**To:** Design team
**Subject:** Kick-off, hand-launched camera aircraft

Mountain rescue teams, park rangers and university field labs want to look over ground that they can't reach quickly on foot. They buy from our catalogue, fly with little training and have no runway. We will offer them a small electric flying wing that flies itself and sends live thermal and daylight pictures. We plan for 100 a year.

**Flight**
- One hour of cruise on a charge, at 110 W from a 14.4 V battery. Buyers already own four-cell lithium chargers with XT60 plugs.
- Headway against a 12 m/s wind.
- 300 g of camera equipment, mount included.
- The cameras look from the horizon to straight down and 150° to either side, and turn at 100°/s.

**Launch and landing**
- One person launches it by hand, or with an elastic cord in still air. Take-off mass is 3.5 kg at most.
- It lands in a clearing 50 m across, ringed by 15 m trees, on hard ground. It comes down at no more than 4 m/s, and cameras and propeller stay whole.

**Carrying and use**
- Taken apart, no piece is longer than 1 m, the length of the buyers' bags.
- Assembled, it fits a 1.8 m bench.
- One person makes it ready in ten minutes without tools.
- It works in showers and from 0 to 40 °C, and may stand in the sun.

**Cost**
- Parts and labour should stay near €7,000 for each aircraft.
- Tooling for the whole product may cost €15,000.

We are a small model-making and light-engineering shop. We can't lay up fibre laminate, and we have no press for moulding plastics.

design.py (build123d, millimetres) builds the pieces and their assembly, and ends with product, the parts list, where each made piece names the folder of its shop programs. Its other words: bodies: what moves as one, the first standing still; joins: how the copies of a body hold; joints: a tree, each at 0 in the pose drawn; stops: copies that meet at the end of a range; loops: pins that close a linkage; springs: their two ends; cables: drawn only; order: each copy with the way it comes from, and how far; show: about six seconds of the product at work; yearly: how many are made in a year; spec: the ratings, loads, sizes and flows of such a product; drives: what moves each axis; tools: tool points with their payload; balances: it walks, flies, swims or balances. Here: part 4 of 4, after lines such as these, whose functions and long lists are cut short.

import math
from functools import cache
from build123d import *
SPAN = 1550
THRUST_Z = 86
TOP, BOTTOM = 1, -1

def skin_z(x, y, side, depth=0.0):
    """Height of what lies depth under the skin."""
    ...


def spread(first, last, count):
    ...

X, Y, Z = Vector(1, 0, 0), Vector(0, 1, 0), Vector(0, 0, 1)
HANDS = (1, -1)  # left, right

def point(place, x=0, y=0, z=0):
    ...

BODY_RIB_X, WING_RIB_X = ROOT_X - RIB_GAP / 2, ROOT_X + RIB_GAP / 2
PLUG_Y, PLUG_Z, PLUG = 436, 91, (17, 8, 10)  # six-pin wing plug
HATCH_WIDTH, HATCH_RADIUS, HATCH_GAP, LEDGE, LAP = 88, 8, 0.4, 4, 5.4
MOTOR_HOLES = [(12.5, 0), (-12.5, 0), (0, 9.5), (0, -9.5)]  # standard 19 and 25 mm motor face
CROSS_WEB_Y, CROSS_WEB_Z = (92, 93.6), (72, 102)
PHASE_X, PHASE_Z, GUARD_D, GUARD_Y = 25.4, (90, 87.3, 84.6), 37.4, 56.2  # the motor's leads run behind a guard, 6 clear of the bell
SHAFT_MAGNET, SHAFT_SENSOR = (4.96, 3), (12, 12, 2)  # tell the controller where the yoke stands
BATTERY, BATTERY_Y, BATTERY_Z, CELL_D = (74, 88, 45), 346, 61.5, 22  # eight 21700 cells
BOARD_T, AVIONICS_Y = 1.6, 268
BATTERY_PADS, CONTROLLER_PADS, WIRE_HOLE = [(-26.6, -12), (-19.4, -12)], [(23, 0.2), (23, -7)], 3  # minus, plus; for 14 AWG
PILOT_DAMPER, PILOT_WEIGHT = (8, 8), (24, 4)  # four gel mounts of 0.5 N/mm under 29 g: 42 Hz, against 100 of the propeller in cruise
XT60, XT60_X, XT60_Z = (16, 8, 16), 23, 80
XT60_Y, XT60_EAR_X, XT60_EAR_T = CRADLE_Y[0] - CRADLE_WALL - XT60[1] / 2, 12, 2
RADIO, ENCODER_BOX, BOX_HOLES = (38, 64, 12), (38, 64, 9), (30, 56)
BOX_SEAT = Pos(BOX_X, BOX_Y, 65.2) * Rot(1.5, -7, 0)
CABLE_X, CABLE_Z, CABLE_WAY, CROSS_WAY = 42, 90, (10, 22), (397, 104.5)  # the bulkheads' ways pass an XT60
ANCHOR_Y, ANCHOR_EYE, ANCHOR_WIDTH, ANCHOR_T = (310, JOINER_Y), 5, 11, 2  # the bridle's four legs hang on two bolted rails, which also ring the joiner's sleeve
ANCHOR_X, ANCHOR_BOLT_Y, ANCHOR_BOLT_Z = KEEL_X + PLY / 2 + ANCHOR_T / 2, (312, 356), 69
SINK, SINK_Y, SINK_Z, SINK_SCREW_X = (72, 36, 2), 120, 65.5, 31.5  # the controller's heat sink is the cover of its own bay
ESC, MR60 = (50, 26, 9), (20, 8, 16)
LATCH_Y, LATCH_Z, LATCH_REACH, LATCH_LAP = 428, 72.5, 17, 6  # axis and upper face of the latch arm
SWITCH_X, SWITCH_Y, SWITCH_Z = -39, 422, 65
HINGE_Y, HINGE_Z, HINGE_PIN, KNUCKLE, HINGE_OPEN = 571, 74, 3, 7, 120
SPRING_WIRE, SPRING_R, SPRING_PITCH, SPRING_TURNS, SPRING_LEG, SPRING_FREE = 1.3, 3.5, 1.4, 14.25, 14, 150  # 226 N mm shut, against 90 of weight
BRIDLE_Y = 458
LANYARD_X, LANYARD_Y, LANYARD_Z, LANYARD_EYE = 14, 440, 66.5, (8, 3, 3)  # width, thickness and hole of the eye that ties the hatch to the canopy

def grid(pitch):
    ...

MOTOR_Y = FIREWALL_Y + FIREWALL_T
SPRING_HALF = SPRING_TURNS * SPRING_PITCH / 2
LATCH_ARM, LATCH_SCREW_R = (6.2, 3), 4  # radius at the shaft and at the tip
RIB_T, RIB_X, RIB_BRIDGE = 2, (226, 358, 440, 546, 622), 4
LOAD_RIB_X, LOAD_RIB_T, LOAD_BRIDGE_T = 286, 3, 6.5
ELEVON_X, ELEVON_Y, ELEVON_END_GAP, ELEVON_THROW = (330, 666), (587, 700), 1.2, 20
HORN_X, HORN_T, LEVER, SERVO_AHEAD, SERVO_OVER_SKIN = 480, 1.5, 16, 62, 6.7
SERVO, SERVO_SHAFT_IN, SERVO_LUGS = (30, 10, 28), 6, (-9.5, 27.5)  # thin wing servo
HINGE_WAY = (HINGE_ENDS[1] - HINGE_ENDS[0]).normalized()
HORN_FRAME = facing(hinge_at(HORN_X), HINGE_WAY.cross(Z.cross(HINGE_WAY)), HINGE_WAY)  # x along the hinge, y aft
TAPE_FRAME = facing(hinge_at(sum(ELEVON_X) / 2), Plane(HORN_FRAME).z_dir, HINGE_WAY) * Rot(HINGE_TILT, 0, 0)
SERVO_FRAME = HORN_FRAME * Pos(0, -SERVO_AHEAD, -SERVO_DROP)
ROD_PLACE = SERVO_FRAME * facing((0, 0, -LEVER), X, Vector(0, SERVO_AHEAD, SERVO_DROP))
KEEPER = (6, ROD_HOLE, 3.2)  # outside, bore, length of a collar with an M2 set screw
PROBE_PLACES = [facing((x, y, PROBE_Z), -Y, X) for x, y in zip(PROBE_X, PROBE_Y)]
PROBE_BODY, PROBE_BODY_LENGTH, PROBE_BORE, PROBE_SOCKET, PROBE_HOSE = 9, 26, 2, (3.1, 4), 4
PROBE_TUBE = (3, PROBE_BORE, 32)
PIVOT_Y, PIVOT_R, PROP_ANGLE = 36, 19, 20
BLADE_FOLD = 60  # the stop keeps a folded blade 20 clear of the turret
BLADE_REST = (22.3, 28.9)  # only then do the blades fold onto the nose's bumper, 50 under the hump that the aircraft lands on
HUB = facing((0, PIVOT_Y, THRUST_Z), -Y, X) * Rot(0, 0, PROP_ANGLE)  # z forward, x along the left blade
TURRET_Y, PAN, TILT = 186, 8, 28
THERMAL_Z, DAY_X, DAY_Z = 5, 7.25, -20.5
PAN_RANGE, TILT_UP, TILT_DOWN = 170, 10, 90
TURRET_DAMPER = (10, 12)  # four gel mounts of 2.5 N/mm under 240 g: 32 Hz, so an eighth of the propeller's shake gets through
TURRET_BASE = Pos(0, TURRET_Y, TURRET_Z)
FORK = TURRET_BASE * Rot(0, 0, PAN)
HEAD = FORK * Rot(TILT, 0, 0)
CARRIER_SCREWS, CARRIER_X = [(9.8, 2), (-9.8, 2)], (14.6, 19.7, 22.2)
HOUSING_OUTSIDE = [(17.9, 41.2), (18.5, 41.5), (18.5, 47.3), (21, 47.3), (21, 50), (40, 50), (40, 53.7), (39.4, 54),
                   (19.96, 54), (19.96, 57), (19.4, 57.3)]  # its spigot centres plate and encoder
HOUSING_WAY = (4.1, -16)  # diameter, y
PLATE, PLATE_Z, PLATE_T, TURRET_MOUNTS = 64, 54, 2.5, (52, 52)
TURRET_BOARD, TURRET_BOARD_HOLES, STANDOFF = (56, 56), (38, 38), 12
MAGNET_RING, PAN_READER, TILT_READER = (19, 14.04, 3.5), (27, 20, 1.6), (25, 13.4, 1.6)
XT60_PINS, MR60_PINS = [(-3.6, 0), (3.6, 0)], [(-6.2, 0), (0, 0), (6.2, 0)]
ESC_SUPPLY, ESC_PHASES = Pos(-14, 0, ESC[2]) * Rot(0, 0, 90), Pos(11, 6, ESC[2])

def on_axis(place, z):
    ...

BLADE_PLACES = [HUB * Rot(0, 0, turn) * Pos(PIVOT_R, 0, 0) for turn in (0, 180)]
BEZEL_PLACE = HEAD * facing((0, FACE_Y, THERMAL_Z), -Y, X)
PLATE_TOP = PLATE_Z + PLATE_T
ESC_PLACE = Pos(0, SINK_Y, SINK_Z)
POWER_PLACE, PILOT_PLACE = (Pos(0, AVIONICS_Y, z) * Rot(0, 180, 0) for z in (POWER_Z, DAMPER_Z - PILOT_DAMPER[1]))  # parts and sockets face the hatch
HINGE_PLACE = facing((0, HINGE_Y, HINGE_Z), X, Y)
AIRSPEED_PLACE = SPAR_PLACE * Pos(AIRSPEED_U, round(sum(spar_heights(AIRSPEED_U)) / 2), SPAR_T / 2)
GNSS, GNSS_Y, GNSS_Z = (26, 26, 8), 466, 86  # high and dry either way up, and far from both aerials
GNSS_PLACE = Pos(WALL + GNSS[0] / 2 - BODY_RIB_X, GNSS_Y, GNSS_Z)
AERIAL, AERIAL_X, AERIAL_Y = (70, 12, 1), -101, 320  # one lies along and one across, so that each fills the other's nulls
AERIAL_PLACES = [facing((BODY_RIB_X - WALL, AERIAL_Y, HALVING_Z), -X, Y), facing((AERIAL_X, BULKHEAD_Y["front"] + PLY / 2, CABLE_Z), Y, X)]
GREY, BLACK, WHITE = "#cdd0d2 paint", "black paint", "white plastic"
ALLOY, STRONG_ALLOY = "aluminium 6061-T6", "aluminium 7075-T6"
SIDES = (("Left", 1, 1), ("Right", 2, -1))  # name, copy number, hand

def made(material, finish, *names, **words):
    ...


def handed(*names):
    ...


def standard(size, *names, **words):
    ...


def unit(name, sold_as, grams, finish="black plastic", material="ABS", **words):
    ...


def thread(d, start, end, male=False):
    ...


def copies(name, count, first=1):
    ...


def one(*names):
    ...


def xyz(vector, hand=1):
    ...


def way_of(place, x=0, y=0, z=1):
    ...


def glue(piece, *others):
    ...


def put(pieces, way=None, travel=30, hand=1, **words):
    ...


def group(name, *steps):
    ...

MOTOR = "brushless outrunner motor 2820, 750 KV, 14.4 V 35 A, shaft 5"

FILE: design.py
PAN_MOTOR, TILT_MOTOR = "frameless gimbal motor 2806, 9 V 1 A", "frameless gimbal motor 2204, 9 V 1 A"
TILT_BALLS = "shielded ball bearing MR117, 7 x 11 x 3"
WING_SERVO = "digital wing servo 30 x 10 x 28, metal gearbox, 6 V 1.2 A, 0.5 N m"
LATCH_SERVO = "micro servo 23 x 12 x 27, metal gearbox, 6 V 0.7 A, 0.18 N m"
BOX_THREADS = [thread(2.5, (x, y, 0), (x, y, 5)) for x, y in grid(BOX_HOLES)]
PILOT_THREADS, TURRET_THREADS = ([thread(3, (0, 0, 0), (0, 0, -4), True), thread(3, (0, 0, top), (0, 0, top - 4))] for _, top in (PILOT_DAMPER, TURRET_DAMPER))

# Plywood is varnished, and the boards have a conformal coat. Machine screws and set screws go in with threadlocker. The thumb screws are kept tight by the battery gasket and the lock rings.
# Radio and video encoder lie on their plates with heat paste.
PIECES = {
    **made("PC", GREY, "Lower shell", "Upper shell", *handed("lower skin", "upper skin")),
    **made("PA12", GREY, "Payload hatch", "Battery hatch", "Parachute hatch", "Neck", "Cheek", "Camera head", "Head cover", "Sensor cover", *handed("elevon", "servo cover")),
    **made("PA12", BLACK, "Probe saddle", *handed("winglet", "skid patch")),
    **made("PA12", WHITE, "Nose ring", "Payload rim", "Equipment bay", "Parachute bay", "Probe mount", "Sensor frame",
           *handed("body rib", "root rib", "load rib", "tip rib", "hinge spar", "servo frame", "box rim", "body strip", "inner strip", "outer strip")),
    **made("plywood", "plywood", "Keel wall", "Nose bulkhead", "Front bulkhead", "Rear bulkhead", "Spar", "Rib A", "Rib B", "Rib C", "Rib D", "Rib E",
           "Landing deck", "Front stringer", "Rear stringer"),
    **made("foam", "dark grey rubber", "Root gasket", "Payload gasket", "Battery gasket"),
    **made("foam", "black plastic", "Hump pad", "Battery pad"),
    **made("rubber", "#e6e0cf rubber", "Nose bumper"),
    **made("fabric", "#cdd0d2 fabric", "Hinge tape"),
    **made(ALLOY, "aluminium", "Firewall", "Heat sink", "Turret plate", "Body sleeve", "Wing sleeve", "Horn", "Latch arm", "Pan hub", "Pan housing", "Pan collar",
           "Bearing carrier", "Tilt hub", "Bridle anchor", "Box plate", "Pitot nose", "Static nose", "Probe tube"),
    **made(ALLOY, "aluminium", "Rod keeper", threads=[thread(2, (KEEPER[0] / 2, 0, KEEPER[2] / 2), (KEEPER[1] / 2, 0, KEEPER[2] / 2))]),
    **made(ALLOY, "black anodised", "Launch hook", "Thermal bezel", "Lens barrel"),
    **made(STRONG_ALLOY, "red anodised", "Thumb screw"),
    **made(STRONG_ALLOY, "aluminium", "Joiner", "Yoke", "Propeller adapter"),
    **made("acetal (POM)", "black plastic", "Spinner"),
    **made("brass C360", "brass", "Balance weight", "Autopilot weight"),
    **made("stainless spring steel 301", "stainless steel", "Pushrod"),
    **made("stainless steel 303", "stainless steel", "Trunnion"),
    **made("stainless spring steel 301", "stainless steel", "Hatch spring", flexible=True),
    **made("FR4", "green plastic", "Power board", "Autopilot board", "Turret board"),
    **standard("INSERT M2.5x4", "Payload insert", "Sink insert", "Power board insert", "Firewall insert"),
    **standard("INSERT M3x4", "Lock insert", "Autopilot insert", "Turret insert"),
    **standard("ISO7380 M2.5x6", "Payload screw", "Sink screw", "Power board screw", "Firewall screw", "Turret board screw", "Housing screw"),
    **standard("ISO7380 M2.5x5", "Box screw"),
    **standard("ISO7380 M3x5", "Autopilot screw"),
    **standard("ISO7380 M3x6", "Motor screw", "Turret screw"),
    **standard("ISO7380 M3x20", "Blade screw"),
    **standard("ISO7380 M3x10", "Anchor screw"),
    **standard("ISO7089 M3", "Anchor washer"),
    **standard("ISO10511 M3", "Blade nut", "Anchor nut"),
    **standard("ORING 2.5x1.5", "Lock ring"),
    **standard("ISO4762 M3x12", "Spinner screw", finish="blackened steel"),
    **standard("TAPPING 2.2x9.5", "Latch screw"),
    **standard("TAPPING 2.2x6.5", "Tip screw", "Servo screw", "Servo cover screw", "Sensor cover screw", "Box plate screw", "Supply plug screw", "Cheek screw", "Head screw"),
    **standard("TAPPING 2.2x6.5", "Probe screw", finish="blackened steel"),
    **standard("ISO7045 M2x6", "Neck screw"),
    **standard("ISO7045 M2x4", "Carrier screw", "Latch arm screw"),
    **standard("ISO4026 M3x5", "Adapter set screw"),
    **standard("ISO4026 M2x3", "Collar set screw"),
    **standard("ISO4026 M2x2", "Keeper screw"),
    **standard("ISO7089 M8", "Yoke washer"),
    **standard("ISO10511 M8x1", "Yoke nut"),
    **standard("ISO2338 2x8", "Drive pin"),
    **standard("ISO2338 2x4", "Hub pin"),
    **standard("ISO2338 2x14", "Stop pin"),
    **standard("ISO2338 3x16", "Tip pin"),
    **standard("ISO2338 3x60", "Hatch pin"),
    **standard("ISO2338 4x24", "Rear pin"),
    **standard("BEARING 688", "Pan bearing inner", "Pan bearing outer"),
    **unit("Tilt bearing inner", TILT_BALLS, 0.3, "steel", "steel"),
    **unit("Tilt bearing outer", TILT_BALLS, 0.4, "steel", "steel"),
    **unit("Motor stator", MOTOR, 72, "dark grey paint", "steel", threads=[thread(3, (x, y, 0), (x, y, 4.5)) for x, y in MOTOR_HOLES]),
    **unit("Motor bell", MOTOR, 43, "black anodised", "steel"),
    **unit("Motor controller", "field-oriented brushless speed controller 4S 50 A, set to 35 A, with encoder input and propeller parking", 42, "blue plastic"),
    **unit("Shaft sensor", "on-axis magnetic angle sensor module, 12 bit, 3.3 V", 0.8, "green plastic", "FR4"),
    **unit("Shaft magnet", "diametral encoder magnet 5 x 3", 0.4, "nickel", "steel"),
    **unit("Blade", "folding propeller blade 12 x 7, carbon, 8 mm root", 9, material="carbon fibre"),
    **unit("Wing servo", WING_SERVO, 24, "red anodised", "aluminium"),
    **unit("Servo arm", WING_SERVO, 2),
    **unit("Latch servo", LATCH_SERVO, 13),
    **unit("Latch disc", LATCH_SERVO, 1, "aluminium", "aluminium", threads=[thread(2, (hand * LATCH_SCREW_R, 0, 0), (hand * LATCH_SCREW_R, 0, -2.5)) for hand in HANDS]),
    **unit("Battery", "lithium-ion battery pack 4S2P of 4.5 Ah 21700 cells, 14.4 V 9 Ah 60 A, with charge protection board, thermistor and pull tab", 600, "blue plastic"),
    **unit("Battery strap", "hook-and-loop strap 20 mm", 4, "black fabric", "fabric"),
    **unit("Supply plug", "XT60 panel connector, male, 60 A", 5, "yellow plastic", "PA6"),
    **unit("Battery socket", "XT60 connector, female, 60 A", 4, "yellow plastic", "PA6"),
    **unit("Controller plug", "XT60 connector, female, 60 A", 4, "yellow plastic", "PA6"),
    **unit("Motor plug", "MR60 three-pole connector, female, 60 A", 5, "yellow plastic", "PA6"),
    **unit("Wing plug", "six-pin wing connector, male, 10 A", 2, "green plastic", "PA6"),
    **unit("Wing socket", "six-pin wing connector, female, 10 A", 2, "green plastic", "PA6"),
    **unit("Arming switch", "sealed latching push switch 7 mm, 24 V 1 A", 3),
    **unit("Satellite receiver", "GNSS receiver with patch aerial in a sealed case, 5 V 0.3 W", 18, WHITE),
    **unit("Radio", "data and video radio module 2.4 GHz, 9 V 6 W", 60, "black anodised", "aluminium", threads=BOX_THREADS),
    **unit("Video encoder", "video encoder module H.265 with three inputs, 9 V 3 W", 35, "aluminium", "aluminium", threads=BOX_THREADS),
    **unit("Aerial", "printed dipole aerial 2.4 GHz", 2, material="FR4"),
    **unit("Airspeed sensor", "differential pressure sensor module 1 psi, I2C, 5 V", 3.5),
    **unit("Parachute", "packed annular parachute 1.5 m, drag coefficient 2.2, 20 g/m2 ripstop nylon, with riser, and with pouch and 0.3 m pilot chute on a lanyard from its crown",
           110, "orange fabric", "fabric"),
    **unit("Autopilot damper", "silicone gel mount 8 x 8 M3, 0.5 N/mm, stud and tapped hole", 1.2, "blue rubber", "silicone", threads=PILOT_THREADS),
    **unit("Turret damper", "silicone gel mount 10 x 12 M3, 2.5 N/mm, stud and tapped hole", 2.2, "green rubber", "silicone", threads=TURRET_THREADS),
    **unit("Turret bumper", "self-adhesive rubber bumper 10 x 6", 0.5, "black rubber", "rubber"),
    **unit("Grille screen", "water-repellent vent mesh 40 x 34 with adhesive rim", 0.2, "#cdd0d2 fabric", "fabric"),
    **{name: {"bought": "water-repellent vent mesh 31 x 30 with adhesive rim", "grams": 0.1, "finish": "#cdd0d2 fabric", "material": "fabric"} for name in handed("outlet screen")},
    **unit("Standoff", "male-female hexagon standoff M2.5 x 12 + 4, aluminium", 0.7, "aluminium", "aluminium",
           threads=[thread(2.5, (0, 0, 0), (0, 0, -4), True), thread(2.5, (0, 0, STANDOFF), (0, 0, STANDOFF - 6))]),
    **unit("Pan liner", "nylon tube 6 x 5 x 30", 0.3, WHITE, "PA12"),
    **unit("Stator liner", "nylon tube 4 x 3 x 8", 0.1, WHITE, "PA12"),
    **unit("Tilt liner", "thin-walled nylon sleeve 5.2 x 4.8 x 10", 0.1, WHITE, "PA12"),
    **unit("Pan stator", PAN_MOTOR, 13, "copper", "steel"),
    **unit("Pan rotor", PAN_MOTOR, 10, "blackened steel", "steel"),
    **unit("Tilt stator", TILT_MOTOR, 7, "copper", "steel"),
    **unit("Tilt rotor", TILT_MOTOR, 5.5, "blackened steel", "steel"),
    **unit("Pan encoder", "off-axis magnetic encoder ring board, 14 bit, 3.3 V", 1, "green plastic", "FR4"),
    **unit("Tilt encoder", "off-axis magnetic encoder ring board, 14 bit, 3.3 V", 1, "green plastic", "FR4"),
    **unit("Pan magnet", "encoder ring magnet 19 x 14 x 3.5", 2.5, "dark grey plastic", "ferrite"),
    **unit("Tilt magnet", "encoder ring magnet 19 x 14 x 3.5", 2.5, "dark grey plastic", "ferrite"),
    **unit("Thermal camera", "thermal camera core 640 x 512 with lens, I2C, 5 V 1 W", 21, "black anodised", "aluminium"),
    **unit("Day camera", "day camera module with M8 lens, I2C, 5 V 0.6 W", 3),
    **unit("Head gyro", "gyro and accelerometer module, 3.3 V", 0.6, "green plastic", "FR4"),
    **unit("Thermal window", "germanium window 20 x 1", 1.7, "#6b4048 plastic", "glass"),
    **unit("Lens window", "glass window 10 x 1", 0.2, "clear", "glass"),
}

BODIES = {
    "airframe": one("Lower shell"),
    "propeller": [*one("Motor bell", "Shaft magnet", "Propeller adapter", "Adapter set screw", "Drive pin", "Yoke", "Yoke washer", "Yoke nut", "Spinner", "Spinner screw"),
                  *copies("Blade screw", 2), *copies("Blade nut", 2), *copies("Stop pin", 2)],
    "fork": [*one("Pan hub", "Pan liner", "Pan rotor", "Pan collar", "Collar set screw", "Pan magnet", "Neck", "Tilt stator", "Tilt encoder"), *copies("Pan bearing inner", 2),
             *copies("Neck screw", 3), *copies("Cheek", 2), *copies("Cheek screw", 4), *copies("Bearing carrier", 2), *copies("Carrier screw", 4), *copies("Tilt bearing outer", 2)],
    "head": [*one("Camera head", "Head cover", "Tilt hub", "Hub pin", "Trunnion", "Tilt liner", "Tilt rotor", "Tilt magnet", "Balance weight", "Thermal bezel",
                  "Thermal camera", "Thermal window", "Head gyro"), *(copy for name in ("Tilt bearing inner", "Head screw", "Lens barrel", "Day camera", "Lens window") for copy in copies(name, 2))],
    "latch arm": [*one("Latch disc", "Latch arm"), *copies("Latch arm screw", 2)],
    "parachute hatch": one("Parachute hatch", "Parachute"),
}

SHELLS = one("Lower shell", "Upper shell")
BULKHEADS = one("Nose bulkhead", "Front bulkhead", "Rear bulkhead")
JOINS = [
    *(join for frame in [*one("Nose ring", *handed("body rib", "body strip")), *BULKHEADS, *copies("Keel wall", 2)] for join in glue(frame, *SHELLS)),
    *(join for keel in copies("Keel wall", 2) for join in glue(keel, *BULKHEADS, "Body sleeve-1", "Nose ring-1")),
    *glue("Landing deck-1", *one("Nose bulkhead", "Front bulkhead", "Equipment bay", "Hump pad"), *copies("Keel wall", 2), *copies("Turret bumper", 4)),
    *glue("Battery pad-1", "Equipment bay-1", *copies("Keel wall", 2)),
    *(join for k in (1, 2) for join in glue(f"Bridle anchor-{k}", f"Keel wall-{k}", "Body sleeve-1")),
    *glue("Lower shell-1", *one("Upper shell", "Payload rim", "Equipment bay", "Parachute bay", "Grille screen", *handed("box rim", "outlet screen"))),
    *glue("Upper shell-1", *one("Left skid patch", "Right skid patch", "Hump pad", "Battery pad")),
    *glue("Nose ring-1", "Nose bumper-1"),
    *glue("Payload rim-1", "Payload gasket-1"),
    *glue("Equipment bay-1", "Battery gasket-1", *copies("Keel wall", 2)),
    *glue("Autopilot board-1", "Autopilot weight-1"),
    *glue("Satellite receiver-1", "Right body rib-1"),
    *glue("Aerial-1", "Left body rib-1"),
    *glue("Aerial-2", "Front bulkhead-1"),
    *glue("Parachute bay-1", *one("Hatch pin", "Arming switch")),  # the switch is bonded in, without its nut
    *glue("Parachute-1", "Parachute hatch-1"),  # only the pouch is bonded, the canopy leaves it
    *glue("Heat sink-1", "Motor controller-1"),
    *glue("Shaft magnet-1", "Motor bell-1"),
    *glue("Shaft sensor-1", "Nose ring-1"),
    ["Battery socket-1", "Supply plug-1", "press"],  # plugs are held by their sprung contacts
    *([plug, "Motor controller-1", "press"] for plug in one("Controller plug", "Motor plug")),
    ["Battery strap-1", "Battery-1", "tie"],
    ["Battery strap-1", "Equipment bay-1", "tie"],
    *([copy, "Nose ring-1", "press"] for copy in copies("Firewall insert", 2)),  # all inserts are knurled and melted in
    *([copy, "Payload rim-1", "press"] for copy in copies("Payload insert", 4) + copies("Sink insert", 2)),
    *([copy, "Payload hatch-1", "press"] for copy in copies("Turret insert", 4)),
    *([copy, "Equipment bay-1", "press"] for copy in copies("Power board insert", 4) + copies("Autopilot insert", 4) + copies("Lock insert", 2, 3)),
    *glue("Probe saddle-1", *one("Left upper skin", "Left lower skin")),
    *glue("Probe tube-1", *one("Probe mount", "Pitot nose")),
    *glue("Probe tube-2", *one("Probe mount", "Static nose")),
    *glue("Airspeed sensor-1", "Spar-1"),
    *glue("Sensor frame-1", "Left lower skin-1"),
    *glue("Drive pin-1", "Propeller adapter-1"),
    *glue("Yoke-1", *copies("Stop pin", 2)),
    *glue("Pan housing-1", "Pan stator-1"),
    *glue("Pan hub-1", "Pan rotor-1", *copies("Pan bearing inner", 2)),
    *([f"Pan bearing outer-{k}", "Pan housing-1", "press"] for k in (1, 2)),
    *([f"{liner}-1", f"{bore}-1", "glue"] for liner, bore in (("Pan liner", "Pan hub"), ("Stator liner", "Pan housing"), ("Tilt liner", "Trunnion"))),
    *glue("Pan encoder-1", "Turret plate-1"),
    *glue("Pan magnet-1", "Pan collar-1"),
    *([f"Tilt bearing outer-{k}", f"Bearing carrier-{k}", "glue"] for k in (1, 2)),
    *glue("Tilt hub-1", "Tilt bearing inner-1", "Hub pin-1"),
    *glue("Tilt stator-1", "Bearing carrier-1"),
    *glue("Tilt encoder-1", "Bearing carrier-2"),
    *glue("Tilt rotor-1", "Tilt hub-1"),
    *glue("Tilt magnet-1", "Trunnion-1"),
    *glue("Camera head-1", *one("Tilt hub", "Trunnion", "Thermal bezel"), *copies("Lens barrel", 2)),
    *glue("Thermal bezel-1", *one("Thermal camera", "Thermal window")),
    *(join for k in (1, 2) for join in glue(f"Lens barrel-{k}", f"Day camera-{k}", f"Lens window-{k}")),
    *glue("Head gyro-1", "Thermal camera-1"),
    *glue("Balance weight-1", "Head cover-1"),
]


def hinge(name, on, moves, at, axis, span=None, **words):
    return {"name": name, "type": "hinge", "on": on, "moves": moves, "at": xyz(at), "axis": xyz(axis), **({"range": span} if span else {}), **words}


JOINTS = [
    hinge("propeller", "airframe", "propeller", point(HUB), -Y),
    hinge("pan", "airframe", "fork", point(FORK), Z, [-PAN_RANGE - PAN, PAN_RANGE - PAN]),
    hinge("tilt", "fork", "head", point(HEAD), way_of(FORK, 1, 0, 0), [-TILT_UP - TILT, TILT_DOWN - TILT]),
    hinge("latch", "airframe", "latch arm", (0, LATCH_Y, LATCH_Z), Z, [0, 90]),
    hinge("parachute hatch", "airframe", "parachute hatch", point(HINGE_PLACE), X, [0, HINGE_OPEN], after={"latch": 90}, lifted=True),
]
STOPS = [{"joint": "parachute hatch", "at": HINGE_OPEN, "between": one("Parachute hatch", "Parachute bay")},
         {"joint": "parachute hatch", "at": 0, "between": one("Parachute hatch", "Parachute bay")}]
LOOPS = []
DRIVES = [
    {"joint": "propeller", "by": one("Motor stator", "Motor bell"), "rated": 0.3, "peak": 0.45, "speed": 51000, "brake": False},
    {"joint": "pan", "by": one("Pan stator", "Pan rotor"), "rated": 0.03, "peak": 0.06, "speed": 120, "brake": False},
    {"joint": "tilt", "by": one("Tilt stator", "Tilt rotor"), "rated": 0.02, "peak": 0.04, "speed": 120, "brake": False},
    {"joint": "latch", "by": one("Latch servo", "Latch disc"), "rated": 0.06, "peak": 0.18, "speed": 500, "brake": False},
]
WING_ORDER, WING_FITTING = [], []

for (side, k, hand), blade_place in zip(SIDES, BLADE_PLACES):
    wing = side.lower()
    lower, upper, root_rib, load_rib, tip_rib, hinge_spar, servo_frame, servo_cover, elevon, winglet, body_rib = (
        f"{side} {name}-1" for name in ("lower skin", "upper skin", "root rib", "load rib", "tip rib", "hinge spar", "servo frame", "servo cover", "elevon", "winglet", "body rib"))
    ribs, strips = [f"Rib {letter}-{k}" for letter in "ABCDE"], one(f"{side} inner strip", f"{side} outer strip")
    stringers = [f"Front stringer-{k}", f"Rear stringer-{k}"]
    keepers, keeper_screws, tip_pins = (copies(name, 2, 2 * k - 1) for name in ("Rod keeper", "Keeper screw", "Tip pin"))
    hinge_axis = xyz(-Vector(xyz(HINGE_WAY, hand)) * hand)
    BODIES |= {f"{wing} blade": [f"Blade-{k}"], f"{wing} servo arm": [f"Servo arm-{k}"], f"{wing} pushrod": [f"Pushrod-{k}", *keepers, *keeper_screws],
               f"{wing} elevon": [elevon, f"Horn-{k}"]}
    JOINS += [
        *(join for frame in [root_rib, load_rib, tip_rib, hinge_spar, f"Spar-{k}", *ribs, *strips] for join in glue(frame, lower, upper)),
        *glue(upper, *stringers),
        *glue(f"Spar-{k}", root_rib, load_rib, tip_rib, *ribs),
        *glue(lower, upper, servo_frame),
        *glue(f"Wing sleeve-{k}", root_rib, ribs[0], load_rib),
        *glue(root_rib, f"Rear pin-{k}", f"Wing plug-{k}"),
        [f"Lock insert-{k}", root_rib, "press"],
        *glue(load_rib, f"Launch hook-{k}"),
        *glue(winglet, *tip_pins),
        *glue(f"Hinge tape-{k}", hinge_spar, elevon),
        *glue(elevon, f"Horn-{k}"),
        *glue(body_rib, "Body sleeve-1", f"Root gasket-{k}", f"Wing socket-{k}", "Front bulkhead-1"),
    ]
    JOINTS += [
        hinge(f"{wing} blade", "propeller", f"{wing} blade", point(blade_place), way_of(blade_place, 0, 1, 0), [0, BLADE_FOLD],
              after={"propeller": 90 - PROP_ANGLE}, holds_by="load", lifted=True),  # the stop pin is reached with the yoke upright; level, the nose's bumper is met first
        hinge(f"{wing} servo", "airframe", f"{wing} servo arm", xyz(point(SERVO_FRAME), hand), hinge_axis, [-ELEVON_THROW, ELEVON_THROW]),
        hinge(f"{wing} pushrod", f"{wing} servo arm", f"{wing} pushrod", xyz(point(ROD_PLACE), hand), hinge_axis),
        hinge(f"{wing} elevon", "airframe", f"{wing} elevon", xyz(point(HORN_FRAME), hand), hinge_axis, flexes=f"Hinge tape-{k}"),
    ]
    STOPS += [{"joint": f"{wing} blade", "at": at, "between": [f"Blade-{k}", met]} for at, met in ((0, "Yoke-1"), (BLADE_FOLD, f"Stop pin-{k}"))]
    LOOPS += [{"between": [f"{wing} pushrod", f"{wing} elevon"], "at": xyz(point(HORN_FRAME, 0, 0, -LEVER), hand), "axis": hinge_axis}]
    DRIVES += [{"joint": f"{wing} servo", "by": [f"Wing servo-{k}", f"Servo arm-{k}"], "rated": 0.2, "peak": 0.5, "speed": 400, "brake": False}]
    down, aft = way_of(SERVO_FRAME, 0, 0, -1), way_of(TAPE_FRAME, 0, 1, 0)
    WING_ORDER += [
        group(f"{wing} root rib", put(root_rib), put(f"Lock insert-{k}", -Z, 10), put([f"Rear pin-{k}", f"Wing plug-{k}"], -X, 25, hand)),
        group(f"{wing} winglet", put(winglet), put(tip_pins, -X, 20, hand)),
        group(f"{wing} elevon", put(elevon), put(f"Horn-{k}", down, 15, hand), put(f"Hinge tape-{k}", -down, 12, hand)),
        group(f"{wing} wing", put(lower), put([f"@{wing} root rib"], Z, 50), put([load_rib, tip_rib, servo_frame, *ribs], Z, 50), put(hinge_spar, Z, 30), put(f"Spar-{k}", Z, 50),
              put(stringers, Z, 20), *(put(strip, Z, 30) for strip in strips), put(f"Wing sleeve-{k}", -X, 130, hand),
              *([put(one("Sensor frame", "Airspeed sensor"), Z)] if hand == 1 else []), put(upper, Z, 50), put(f"Launch hook-{k}", -Z, 20),
              *([put("Probe saddle-1", -Y), put(["@probes"], -Y), put("Probe screw-1", Z, 10), put("Sensor cover-1", -Z, 15), put(copies("Sensor cover screw", 2), -Z, 15)] if hand == 1 else []),
              put([f"@{wing} elevon"], aft - HINGE_WAY * aft.X / HINGE_WAY.X, 50, hand), put([f"Wing servo-{k}", f"Servo arm-{k}"], down, 20, hand), put(copies("Servo screw", 2, 2 * k - 1), down, 20, hand),
              put(servo_cover, down, 25, hand), put(copies("Servo cover screw", 2, 2 * k - 1), down, 15, hand), put(f"Pushrod-{k}", HINGE_WAY, 8, hand),
              put(keepers, -HINGE_WAY, 5, hand), *(put(name, way_of(ROD_PLACE, end, 0, 0), 6, hand) for name, end in zip(keeper_screws, (-1, 1))),
              put([f"@{wing} winglet"], X, 25, hand), put(f"Tip screw-{k}", -Z, 15)),
    ]
    WING_FITTING += [put(f"Root gasket-{k}", X, 10, hand), put([f"@{wing} wing"], X, 130, hand), put(f"Lock ring-{k}", -Z, 10), put(f"Thumb screw-{k}", -Z, 20)]

TILT_WAY, LOOK = way_of(FORK, 1, 0, 0), way_of(HEAD, 0, -1, 0)
BOARD_SHIFT = 9  # the boards pass behind the boss of the battery hatch's thumb screw
ORDER = [
    group("nose ring", put("Nose ring-1"), put(copies("Firewall insert", 2), -Y, 10), put("Shaft sensor-1", Y, 10)),
    group("motor", put("Firewall-1"), put(one("Motor stator", "Motor bell"), Y, 30), put(copies("Motor screw", 4), -Y, 10), put("Shaft magnet-1", Y, 10)),
    group("controller", put("Heat sink-1"), put("Motor controller-1", Z, 10), put(one("Controller plug", "Motor plug"), Z, 10)),
    group("payload rim", put("Payload rim-1"), put(copies("Payload insert", 4) + copies("Sink insert", 2), -Z, 15), put("Payload gasket-1", -Z, 15)),
    group("equipment bay", put("Equipment bay-1"), put(copies("Power board insert", 4) + copies("Autopilot insert", 4) + copies("Lock insert", 2, 3), -Z, 60),
          put("Battery gasket-1", -Z, 15)),
    group("landing deck", put("Landing deck-1"), put(copies("Turret bumper", 4), -Z, 10), put("Hump pad-1", Z, 10)),
    group("autopilot", put("Autopilot board-1"), put("Autopilot weight-1", Z, 10)),
    group("parachute hatch", put("Parachute hatch-1"), put("Hatch spring-1", Y, 20), put("Parachute-1", path=[[0, 8, 0], [0, 0, 50]])),
    group("parachute bay", put("Parachute bay-1"), put(one("Latch servo", "Latch disc"), -Z, 50), put(copies("Latch screw", 2), -Z, 35), put("Arming switch-1", -Z, 30),
          put(["@parachute hatch"], -Z, 50), put("Hatch pin-1", X, 65), put("Latch arm-1", -Y, 40), put(copies("Latch arm screw", 2), -Z, 20)),
    *(group(f"{side.lower()} keel wall", put(f"Keel wall-{k}"), put(f"Bridle anchor-{k}", X, 10, hand),
            *(put(copies(f"Anchor {name}", 2, 2 * k - 1), way, 15, hand) for name, way in (("washer", -X), ("screw", -X), ("nut", X)))) for side, k, hand in SIDES),
    *(group(f"{side.lower()} box", put(f"Box plate-{k}"), put(f"{box}-1", way_of(BOX_SEAT), 10, hand), put(copies("Box screw", 4, 4 * k - 3), -way_of(BOX_SEAT), 10, hand))
      for (side, k, hand), box in zip(SIDES, ("Video encoder", "Radio"))),
    *(group(f"{side.lower()} body rib", put(f"{side} body rib-1"), put(f"Wing socket-{k}", X, 15, hand), put(fitted, -X, 10, hand))
      for (side, k, hand), fitted in zip(SIDES, ("Aerial-1", "Satellite receiver-1"))),
    group("propeller", put("Yoke-1"), put(copies("Blade", 2), Y, 15), put(copies("Stop pin", 2), way_of(HUB, 0, 1, 0), 20),
          *(put(f"{name}-{k}", way_of(place, 0, way, 0), 25) for name, way in (("Blade screw", 1), ("Blade nut", -1)) for k, place in enumerate(BLADE_PLACES, 1))),
    group("probes", put("Probe mount-1"), put(copies("Probe tube", 2), -Y), put(one("Pitot nose", "Static nose"), -Y, 10)),
    group("adapter", put("Propeller adapter-1"), put("Drive pin-1", -Y, 30)),
    group("tilt hub", put("Tilt hub-1"), put(one("Hub pin", "Tilt rotor"), TILT_WAY, 10)),
    group("head cover", put("Head cover-1"), put("Balance weight-1", LOOK, 20)),
    group("camera head", put("Camera head-1"), put(["Thermal bezel-1", *copies("Lens barrel", 2)], LOOK, 10), put(["Thermal window-1", *copies("Lens window", 2)], LOOK, 10),
          put(["Thermal camera-1", *copies("Day camera", 2)], -LOOK, 35), put("Head gyro-1", -LOOK, 15), put(["@head cover"], -LOOK, 10), put(copies("Head screw", 2), -LOOK, 30),
          put(["@tilt hub"], TILT_WAY, 10), put("Trunnion-1", -TILT_WAY, 10), put(one("Tilt liner", "Tilt magnet"), -TILT_WAY, 10)),
    *(group(f"{side.lower()} cheek", put(f"Cheek-{k}"), put(f"Bearing carrier-{k}", -hand * TILT_WAY, 15), put(copies("Carrier screw", 2, 2 * k - 1), hand * TILT_WAY, 10),
            put([f"Tilt bearing outer-{k}", f"Tilt bearing inner-{k}"], -hand * TILT_WAY, 10), put(f"{fitted}-1", -hand * TILT_WAY, 10))
      for (side, k, hand), fitted in zip(SIDES, ("Tilt stator", "Tilt encoder"))),
    group("pan housing", put("Pan housing-1"), put("Pan stator-1", -Z, 10), put(one("Pan bearing outer", "Pan bearing inner"), -Z, 10),
          put(["Pan bearing outer-2", "Pan bearing inner-2"], Z, 10), put("Stator liner-1", Z, 10)),
    group("turret", put("Pan hub-1"), put(one("Pan rotor", "Pan liner"), Z, 30), put("Neck-1", -Z, 10), put(copies("Neck screw", 3), -Z, 20), put(["@camera head"], -Z, 20),
          put(["@left cheek"], TILT_WAY, 15), put(["@right cheek"], -TILT_WAY, 15), put(copies("Cheek screw", 2), TILT_WAY, 15), put(copies("Cheek screw", 2, 3), -TILT_WAY, 15),
          put(["@pan housing"], Z, 25), put("Pan collar-1", Z, 15), put("Pan magnet-1", Z, 10), put("Collar set screw-1", TILT_WAY, 10)),
    group("turret plate", put("Turret plate-1"), put("Pan encoder-1", Z, 10)),
    group("payload", put("Payload hatch-1"), put(copies("Turret insert", 4), Z, 10), put(copies("Turret damper", 4), Z, 10), put(["@turret"], -Z, 50), put(["@turret plate"], Z, 15),
          put(copies("Housing screw", 3) + copies("Turret screw", 4), Z, 10), put(copies("Standoff", 4), Z, 10),
          put("Turret board-1", Z, 10), put(copies("Turret board screw", 4), Z, 10)),
    *WING_ORDER,
    put("Lower shell-1"),
    *(put([f"@{name}"], Z, 80) for name in ("nose ring", "payload rim", "equipment bay", "parachute bay")),
    put(one(*handed("box rim", "body strip")), Z, 50),
    put(BULKHEADS, Z, 80),
    put("Aerial-2", Y, 10),
    *(put([f"@{side.lower()} {name}"], Z, 80) for name in ("keel wall", "body rib") for side, _, _ in SIDES),
    put("Body sleeve-1", X, 340),
    put(["@landing deck"], Z, 30),
    put("Battery pad-1", Z, 30),
    put("Upper shell-1", Z, 70),
    put(one("Left skid patch", "Right skid patch"), Z, 10),
    put(one("Grille screen", *handed("outlet screen")), -Z, 10),
    put("Nose bumper-1", -Y, 10),
    put(copies("Autopilot damper", 4), -Z, 65),
    put(["@autopilot"], path=[[0, 0, -26], [0, BOARD_SHIFT, 0], [0, 0, -34]]),
    put(copies("Autopilot screw", 4), -Z, 60),
    put("Power board-1", path=[[0, 0, -6], [0, BOARD_SHIFT, 0], [0, 0, -34]]),
    put(copies("Power board screw", 4), -Z, 40),
    put("Supply plug-1", -Z, 45),
    put(copies("Supply plug screw", 2), -Z, 35),
    *(step for side, k, hand in SIDES for step in (put([f"@{side.lower()} box"], -way_of(BOX_SEAT), 25, hand), put(copies("Box plate screw", 4, 4 * k - 3), -way_of(BOX_SEAT), 15, hand))),
    put(["@motor"], -Y, 50),
    put(copies("Firewall screw", 2), -Y, 10),
    put(["@controller"], -Z, 40),
    put(copies("Sink screw", 2), -Z, 15),
    put(["@payload"], -Z, 60),
    put(copies("Payload screw", 4), -Z, 20),
    put("Joiner-1", X, 460),
    *WING_FITTING,
    put("Battery-1", -Z, 65),
    put("Battery strap-1", in_place="tied"),
    put("Battery socket-1", -Z, 35),
    put("Battery hatch-1", -Z, 15),
    put(copies("Thumb screw", 2, 3), -Z, 20),
    put(["@adapter"], -Y, 20),
    put("Adapter set screw-1", way_of(HUB, 0, 1, 0), 15),
    put(["@propeller"], -Y, 30),
    put("Yoke washer-1", -Y, 20),
    put("Yoke nut-1", -Y, 20),
    put("Spinner-1", -Y, 25),
    put("Spinner screw-1", -Y, 20),
]

# Sockets of the boards: x, y of the mouth on the board, the way it faces in degrees from +x, and its number of pins
POWER_SOCKETS = {"autopilot": (8, -22, -90, 13)}
# A plug fits no socket within its reach but its own; only radio and video encoder can change places, and they are wired alike.
UPRIGHT_SOCKETS = {"arming": (34, -8, 2), "throttle": (34, -0.6, 3), "radio": (34, 7.8, 4), "turret": (-34, -6, 6), "video": (-34, 6, 4)}  # Pico-Clasp, on the power board
PILOT_SOCKETS = {"power": (8, -22, -90, 13), "satellite": (-9.5, -22, -90, 4), "radio": (28, -7, 0, 3), "right wing": (28, 5, 0, 5), "left wing": (-28, 5, 180, 8),
                 "latch": (-5, 22, 90, 6)}
TURRET_SOCKETS = {"supply": (6, 28, 90, 6), "video": (-8, 28, 90, 7), "pan motor": (0, -28, -90, 3), "pan encoder": (28, 0, 0, 6),
                  "tilt motor": (6, 0, 180, 14), "head": (-7, 0, 0, 20), "tilt encoder": (0, -7, 90, 8)}  # these three are 0.4 mm micro sockets, whose plugs pass the hollow shafts
POWER_TOP, PILOT_TOP = on_axis(POWER_PLACE, BOARD_T), on_axis(PILOT_PLACE, BOARD_T)
TURRET_TOP = on_axis(TURRET_BASE, PLATE_TOP + STANDOFF + BOARD_T)


def socket(top, sockets, name, run):
    """The first two corners of a lead: inside its socket, and run further out."""
    x, y, heading, _ = sockets[name]
    return [point(top * Pos(x, y) * Rot(0, 0, heading), out, 0, 1.5) for out in (-1.5, run)]


def upright(name, across, z):
    """The first three corners of a lead from an upright socket: inside it, down at z, and over at x = across."""
    mouth = point(POWER_TOP, *UPRIGHT_SOCKETS[name][:2], 3)
    return [mouth, (mouth.X, mouth.Y, z), (across, mouth.Y, z)]


def lead(d, finish, *corners):
    """A cable along straight runs, with bends of over three diameters' radius. A body's name among the corners holds those after it."""
    body, spots = "airframe", []
    for corner in corners:
        if isinstance(corner, str):
            body = corner
        else:
            spots.append((body, Vector(corner)))
    ways = [(b - a).normalized() for (_, a), (_, b) in zip(spots, spots[1:])]
    through = [(*spots[0], ways[0])]
    for (body, corner), before, after in zip(spots[1:], ways, ways[1:]):
        tangent = 3.2 * d * math.tan(math.radians(before.get_angle(after)) / 2)
        through += [(body, corner - before * tangent, before), (body, corner + after * tangent, after)] if tangent > 0.2 else [(body, corner, after)]
    through.append((*spots[-1], ways[-1]))
    return {"d": d, "finish": finish, "through": [[body, xyz(spot), xyz(way)] for body, spot, way in through]}


def wires(count, d, apart, *corners):
    """Single wires side by side along one lead's way."""
    shifts = [Vector(apart) * (k - (count - 1) / 2) for k in range(count)]
    return [lead(d, finish, *(corner if isinstance(corner, str) else Vector(corner) + shift for corner in corners)) for finish, shift in zip((DARK, RED, "white rubber"), shifts)]


def on(place, *spots):
    return [point(place, *spot) for spot in spots]


def other_side(spots, hand):
    return [xyz(spot, hand) for spot in spots]


RED, DARK, HOSE, CORD = "red rubber", "black rubber", "clear", "white fabric"
POLES = (DARK, RED)
SOCKET_BACK, PLUG_BACK = BODY_RIB_X - PLUG[2], WING_RIB_X + PLUG[2]
BOX_END, WAY_X = RADIO[1] / 2, CABLE_X + 2
WAY_Y, WAY_Z = CROSS_WAY
TUBE_END = PROBE_SOCKET[1] - PROBE_TUBE[2]


def box_lead(hand, x, end, run):
    """The last two corners of a lead to the front (end = -1) or rear of the encoder or radio."""
    return other_side(on(BOX_SEAT, (x, end * (BOX_END + run), 5), (x, end * BOX_END, 5)), hand)


def bridle_leg(hand, eye_y, shift):
    """Lies along the belly under tear-off tape."""
    run = [*((ANCHOR_X + 2.7 + shift, y) for y in spread(eye_y, BRIDLE_Y + shift, 5 if shift > 0 else 2)), (HATCH_WIDTH / 2 - 1, BRIDLE_Y + shift)]
    return lead(1.5, CORD, *other_side([*((x, y, skin_z(x, y, BOTTOM) - 1.4) for x, y in run), (HATCH_WIDTH / 2 - 5.5, BRIDLE_Y + shift, 68)], hand))


# Rails
#   14.4 V: battery, XT60 and shunt on the power board, then two branches with a fuse each. A motor fault leaves the controls and the latch alive.
#     Motor, 35 A peak: 50 A fuse, three switching transistors, two 14 AWG leads and an XT60 to the motor controller, an MR60 and three phase leads to the motor.
#     Converters, 3 A peak: 5 A fuse.
#   3.3 V: motor controller to the shaft sensor, by which it parks the yoke level.
#   9 V, 3 A: power board to the radio, the video encoder and the turret board (with its CAN pair).
#   6 V, 3 A: power board, autopilot board, then the wing plugs to the two wing servos, and the latch servo; each lead carries its pulse wire.
#   5 V, 3 A: power board to the autopilot board, and from there the satellite receiver and, through the left wing plug, the airspeed sensor.
#   A socket's pin carries 1 A: the 6 V link has three pins a pole; the servos, the boxes and the turret two. A micro socket's carries 0.3 A: four to a tilt phase.
#   Turret board: a 2.5 A three-phase driver each for the pan and tilt motors, 3.3 V and SPI for both encoders and the head gyro, 5 V and I2C for the cameras.
#   Each of the three cameras has a video pair of its own, through the turret board to the encoder.
#   The tilt motor's, tilt encoder's and head's leads twist in the hollow pan shaft, the head's also in the hollow trunnion. All are threaded with their plugs on.
#   The head's lead is two loose bundles, video and the rest, each of ten 42 AWG micro-coaxial cores of 0.29: 1.2 across, in bores of 4.8 and 5.
#   Stop: the arming switch works the transistors; open, the motor controller has no supply. The autopilot parks the propeller before it turns the latch,
#     and then holds both elevons toward the belly, clear of the ground.
#   Leads to what comes out (controller, turret, radio, encoder) hang in loops, and are plugged outside the hull.
CABLES = [
    *(lead(3.2, pole, (XT60_X - x, XT60_Y - 4, 66), (XT60_X - x, XT60_Y - 22 + x, 66), (x - 16, XT60_Y - 22 + x, 68), (x - 16, BATTERY_Y - BATTERY[1] / 2, 71))
      for pole, (x, _) in zip(POLES, XT60_PINS)),
    *(lead(3.2, pole, (-x, XT60_Y - 4, 93), (-x, AVIONICS_Y + y, 93), point(POWER_PLACE, x, y)) for pole, (x, y) in zip(POLES, BATTERY_PADS)),
    *(lead(3.2, pole, point(POWER_PLACE, x, y), (-x, AVIONICS_Y + y, z), (-WAY_X, AVIONICS_Y + y, z), (-WAY_X, 146, z), (2 * k - 38, SINK_Y + pin, 103),
           point(ESC_PLACE * ESC_SUPPLY, pin, 0, XT60[2] + 12.5), point(ESC_PLACE * ESC_SUPPLY, pin, 0, XT60[2]))
      for k, (pole, (x, y), z, (pin, _)) in enumerate(zip(POLES, CONTROLLER_PADS, (CABLE_Z + 7, CABLE_Z + 3), XT60_PINS))),
    lead(1.6, DARK, *upright("throttle", -WAY_X - 1, 71), (-CABLE_X, 242, 84), (-CABLE_X, 143, 84), (-4, 141, 100), (-4, 129, 100), point(ESC_PLACE, -4, 9, ESC[2])),
    *(lead(2.5, DARK, (17, MOTOR_Y + 2.5, z), (PHASE_X, MOTOR_Y + 2.5, z), (PHASE_X, 99, z), point(ESC_PLACE * ESC_PHASES, pin, -18, MR60[2] + 14),
           point(ESC_PLACE * ESC_PHASES, pin, 0, MR60[2] + 14), point(ESC_PLACE * ESC_PHASES, pin, 0, MR60[2])) for z, (pin, _) in zip(PHASE_Z, MR60_PINS)),
    lead(1.2, DARK, (-3, CROSS_WEB_Y[1] + SHAFT_SENSOR[2], THRUST_Z), (-3, 102, THRUST_Z), (-3, 102, 106), (-3, 112, 106), point(ESC_PLACE, -3, -8, ESC[2])),
    lead(2.6, DARK, *socket(POWER_TOP, POWER_SOCKETS, "autopilot", 8.5), *socket(PILOT_TOP, PILOT_SOCKETS, "power", 8.5)[::-1]),
    lead(1.8, DARK, *socket(PILOT_TOP, PILOT_SOCKETS, "satellite", 6), (-8, 240, 105), (-38, 240, 105), (-60, 264, 104), (-120, 264, 104), (-120, 372, 81.5), (-120, 440, 81.5),
         *on(GNSS_PLACE, (30, 0, 4), (GNSS[0] / 2, 0, 4))),
    lead(1.6, DARK, *socket(PILOT_TOP, PILOT_SOCKETS, "radio", 70), *box_lead(-1, 8, -1, 20)),
    lead(1.8, RED, *upright("radio", -62, 70), (-62, 254, 84), (-82, 254, 84), *box_lead(-1, -8, -1, 20)),
    lead(1.8, RED, *upright("video", 62, 70), (62, 254, 84), (82, 254, 84), *box_lead(1, -8, -1, 20)),
    lead(2.2, DARK, *upright("turret", WAY_X + 6, 69.5), (WAY_X + 1, 241, 86), (CABLE_X - 2, 228, 86), (CABLE_X - 2, 190, 86), (CABLE_X - 2, 190, 107), (CABLE_X - 2, 224, 107),
         *socket(TURRET_TOP, TURRET_SOCKETS, "supply", 10)[::-1]),
    lead(1.8, DARK, *socket(TURRET_TOP, TURRET_SOCKETS, "video", 14), (WAY_X, 228, 107), (WAY_X, 196, 107), (WAY_X, 196, 92), (WAY_X, 252, 92), (98, 252, 92), *box_lead(1, 8, -1, 20)),
    lead(1.8, DARK, *box_lead(1, -14, 1, 16)[::-1], (76, WAY_Y - 4, WAY_Z), (60, WAY_Y - 1.2, WAY_Z), (-60, WAY_Y - 1.2, WAY_Z), (-76, WAY_Y - 4, WAY_Z), *box_lead(-1, -14, 1, 16)),
    lead(1.2, DARK, *box_lead(-1, 4, 1, 15)[::-1], (-94, WAY_Y - 4, WAY_Z), (-80, WAY_Y + 1.2, WAY_Z), (80, WAY_Y + 1.2, WAY_Z), *on(AERIAL_PLACES[0], (0, 0, 24), (0, 0, AERIAL[2]))),
    lead(1.2, DARK, *box_lead(-1, 15, -1, 15)[::-1], *on(AERIAL_PLACES[1], (0, 0, 16), (0, 0, AERIAL[2]))),
    *wires(3, 1, (0, 0, 1.1), *socket(PILOT_TOP, PILOT_SOCKETS, "latch", 6), (WAY_X, AVIONICS_Y + 28, 101), (WAY_X, WAY_Y + 1, 101), (-5, 405, 101), (-5, LATCH_Y - 6.1, 99.5)),
    *wires(2, 1, (0.8, 0.8, 0.8), *upright("arming", -WAY_X + 3, 74), (-WAY_X, 295, 101), (-WAY_X, WAY_Y + 1, 101), (SWITCH_X + 2, 408, 101), (SWITCH_X, SWITCH_Y, 101),
           (SWITCH_X, SWITCH_Y, SWITCH_Z + 16)),
    *(lead(2.5, DARK, *socket(PILOT_TOP, PILOT_SOCKETS, f"{side.lower()} wing", 44), *other_side([(84, 378, 82), (84, 420, 81), (120, PLUG_Y, PLUG_Z), (SOCKET_BACK, PLUG_Y, PLUG_Z)], hand))
      for side, _, hand in SIDES),
    *(wire for _, _, hand in SIDES for wire in wires(3, 1, (0, 0, 1.1), *other_side(
        [(PLUG_BACK, PLUG_Y + 3, PLUG_Z), (LOAD_RIB_X + 10, 446, PLUG_Z), (RIB_X[1], 490, PLUG_Z), *on(SERVO_FRAME, (-80, -10, 4), (-45, -12, 2), (-3 - SERVO[2], -12, 2))], hand))),
    lead(1.6, DARK, (PLUG_BACK, PLUG_Y - 3, PLUG_Z), (LOAD_RIB_X + 10, 441, PLUG_Z), (RIB_X[1] + 4, 447, 87), *on(AIRSPEED_PLACE, (-28, 0, -8), (-24, 0, 3), (-11, 0, 3))),
    *(lead(PROBE_HOSE, HOSE, *on(AIRSPEED_PLACE, (x, 0, 12), (x, 0, 24)), *on(place, (0, 0, TUBE_END - 10), (0, 0, TUBE_END))) for x, place in zip((-4, 4), PROBE_PLACES)),

    # The bridle's four legs are drawn as far as the pack, in which their slack is stowed
    *(bridle_leg(hand, y, shift) for hand in HANDS for y, shift in zip(ANCHOR_Y, (1, -0.8))),
    # The lanyard is knotted through the hatch's eye and drawn as far as the pack, in which it runs on to the canopy's crown
    lead(1.5, CORD, "parachute hatch", (LANYARD_X, LANYARD_Y - 1.5, LANYARD_Z), (LANYARD_X, LANYARD_Y + 6, LANYARD_Z), (LANYARD_X, LATCH_Y + LATCH_REACH + 7, LANYARD_Z + 3)),
    *wires(3, 0.6, (0.7, 0, 0), *socket(TURRET_TOP, TURRET_SOCKETS, "pan motor", 5), *on(TURRET_BASE, (0, -33, 62.5), (0, HOUSING_WAY[1], 62.5), (0, HOUSING_WAY[1], 48.5), (0, -13, HOUSING_OUTSIDE[2][1]))),
    lead(1.2, DARK, *socket(TURRET_TOP, TURRET_SOCKETS, "pan encoder", 5), *on(TURRET_BASE, (33, 0, 62.5), (12, 0, 62.5), (12, 0, PLATE_TOP + PAN_READER[2]))),
    *wires(3, 0.5, (0, 0.55, 0), *socket(TURRET_TOP, TURRET_SOCKETS, "tilt motor", 4.8), point(TURRET_BASE, 1.2, 0, 61),
           "fork", *on(FORK, (1.2, 0, 40), (1.2, 0, 33.4), (20.6, 0, 33.4), (20.6, 0, 12), (CARRIER_X[1], 0, 9.8))),
    lead(1, DARK, *socket(TURRET_TOP, TURRET_SOCKETS, "tilt encoder", 5.8), point(TURRET_BASE, 0, -1.2, 61),
         "fork", *on(FORK, (0, -1.2, 40), (0, -1.2, 33.4), (-20.6, -1.2, 33.4), (-20.6, -1.2, 13), (-CARRIER_X[1], -1.2, 10.6))),
    *wires(2, 1.2, (0, 1.25, 0), *socket(TURRET_TOP, TURRET_SOCKETS, "head", 6), point(TURRET_BASE, -1, 0.5, 61),
           "fork", *on(FORK, (-1, 0.6, 40), (-1, 0.6, 32.8), (-21.2, 0.6, 32.8), (-21.2, 0.6, 15), (-23.7, 0, 8), (-23.7, 0, 0)),
           "head", *on(HEAD, (-12, 0, 0), (-5, 0, 0), (-1, -2, 2))),
    *(lead(1, DARK, "head", *on(HEAD, (hand * 4, -2.7, -1), (hand * DAY_X, -2.7, -14), (hand * DAY_X, -4.5, -19))) for hand in HANDS),
]

product = {
    "name": "Flying-wing reconnaissance UAV",
    "yearly": 100,
    "pieces": PIECES,
    "bodies": BODIES,
    "joins": JOINS,
    "joints": JOINTS,
    "stops": STOPS,
    "loops": LOOPS,
    "springs": [{"copy": "Hatch spring-1", "from": ["airframe", xyz(point(HINGE_PLACE, SPRING_R, SPRING_LEG, SPRING_HALF))],
                 "to": ["parachute hatch", xyz(point(HINGE_PLACE, -SPRING_LEG, -SPRING_R, -SPRING_HALF))]}],
    "drives": DRIVES,
    "tools": [{"on": "Payload hatch-1", "at": xyz(point(TURRET_BASE, 0, 0, PLATE_Z)), "payload_kg": 0.3}, {"on": "Camera head-1", "at": xyz(point(BEZEL_PLACE)), "payload_kg": 0}],
    "balances": True,
    "cables": CABLES,
    "order": ORDER,
    "show": [
        {"move": {"propeller": 720, "left servo": 20, "right servo": 20, "tilt": -30}, "seconds": 1.2, "steady": True},
        {"move": {"propeller": 1440, "left servo": -20, "right servo": 20, "pan": 90, "tilt": 0}, "seconds": 1.2, "steady": True},
        {"move": {"propeller": 2160, "left servo": 20, "right servo": -20, "pan": -90, "tilt": 55}, "seconds": 1.5, "steady": True},
        {"move": {"propeller": 2520 - PROP_ANGLE, "left servo": 0, "right servo": 0, "pan": 0, "tilt": 0}, "seconds": 1},
        {"move": {"left blade": BLADE_REST[0], "right blade": BLADE_REST[1], "latch": 90}, "seconds": 0.6},
        {"move": {"parachute hatch": HINGE_OPEN, "left servo": ELEVON_THROW, "right servo": ELEVON_THROW}, "seconds": 0.7},
    ],
    "spec": {"size": [SPAN, 823, None], "grams": 2650, "volts": 14.4, "watts": 110, "run_hours": 1},
}
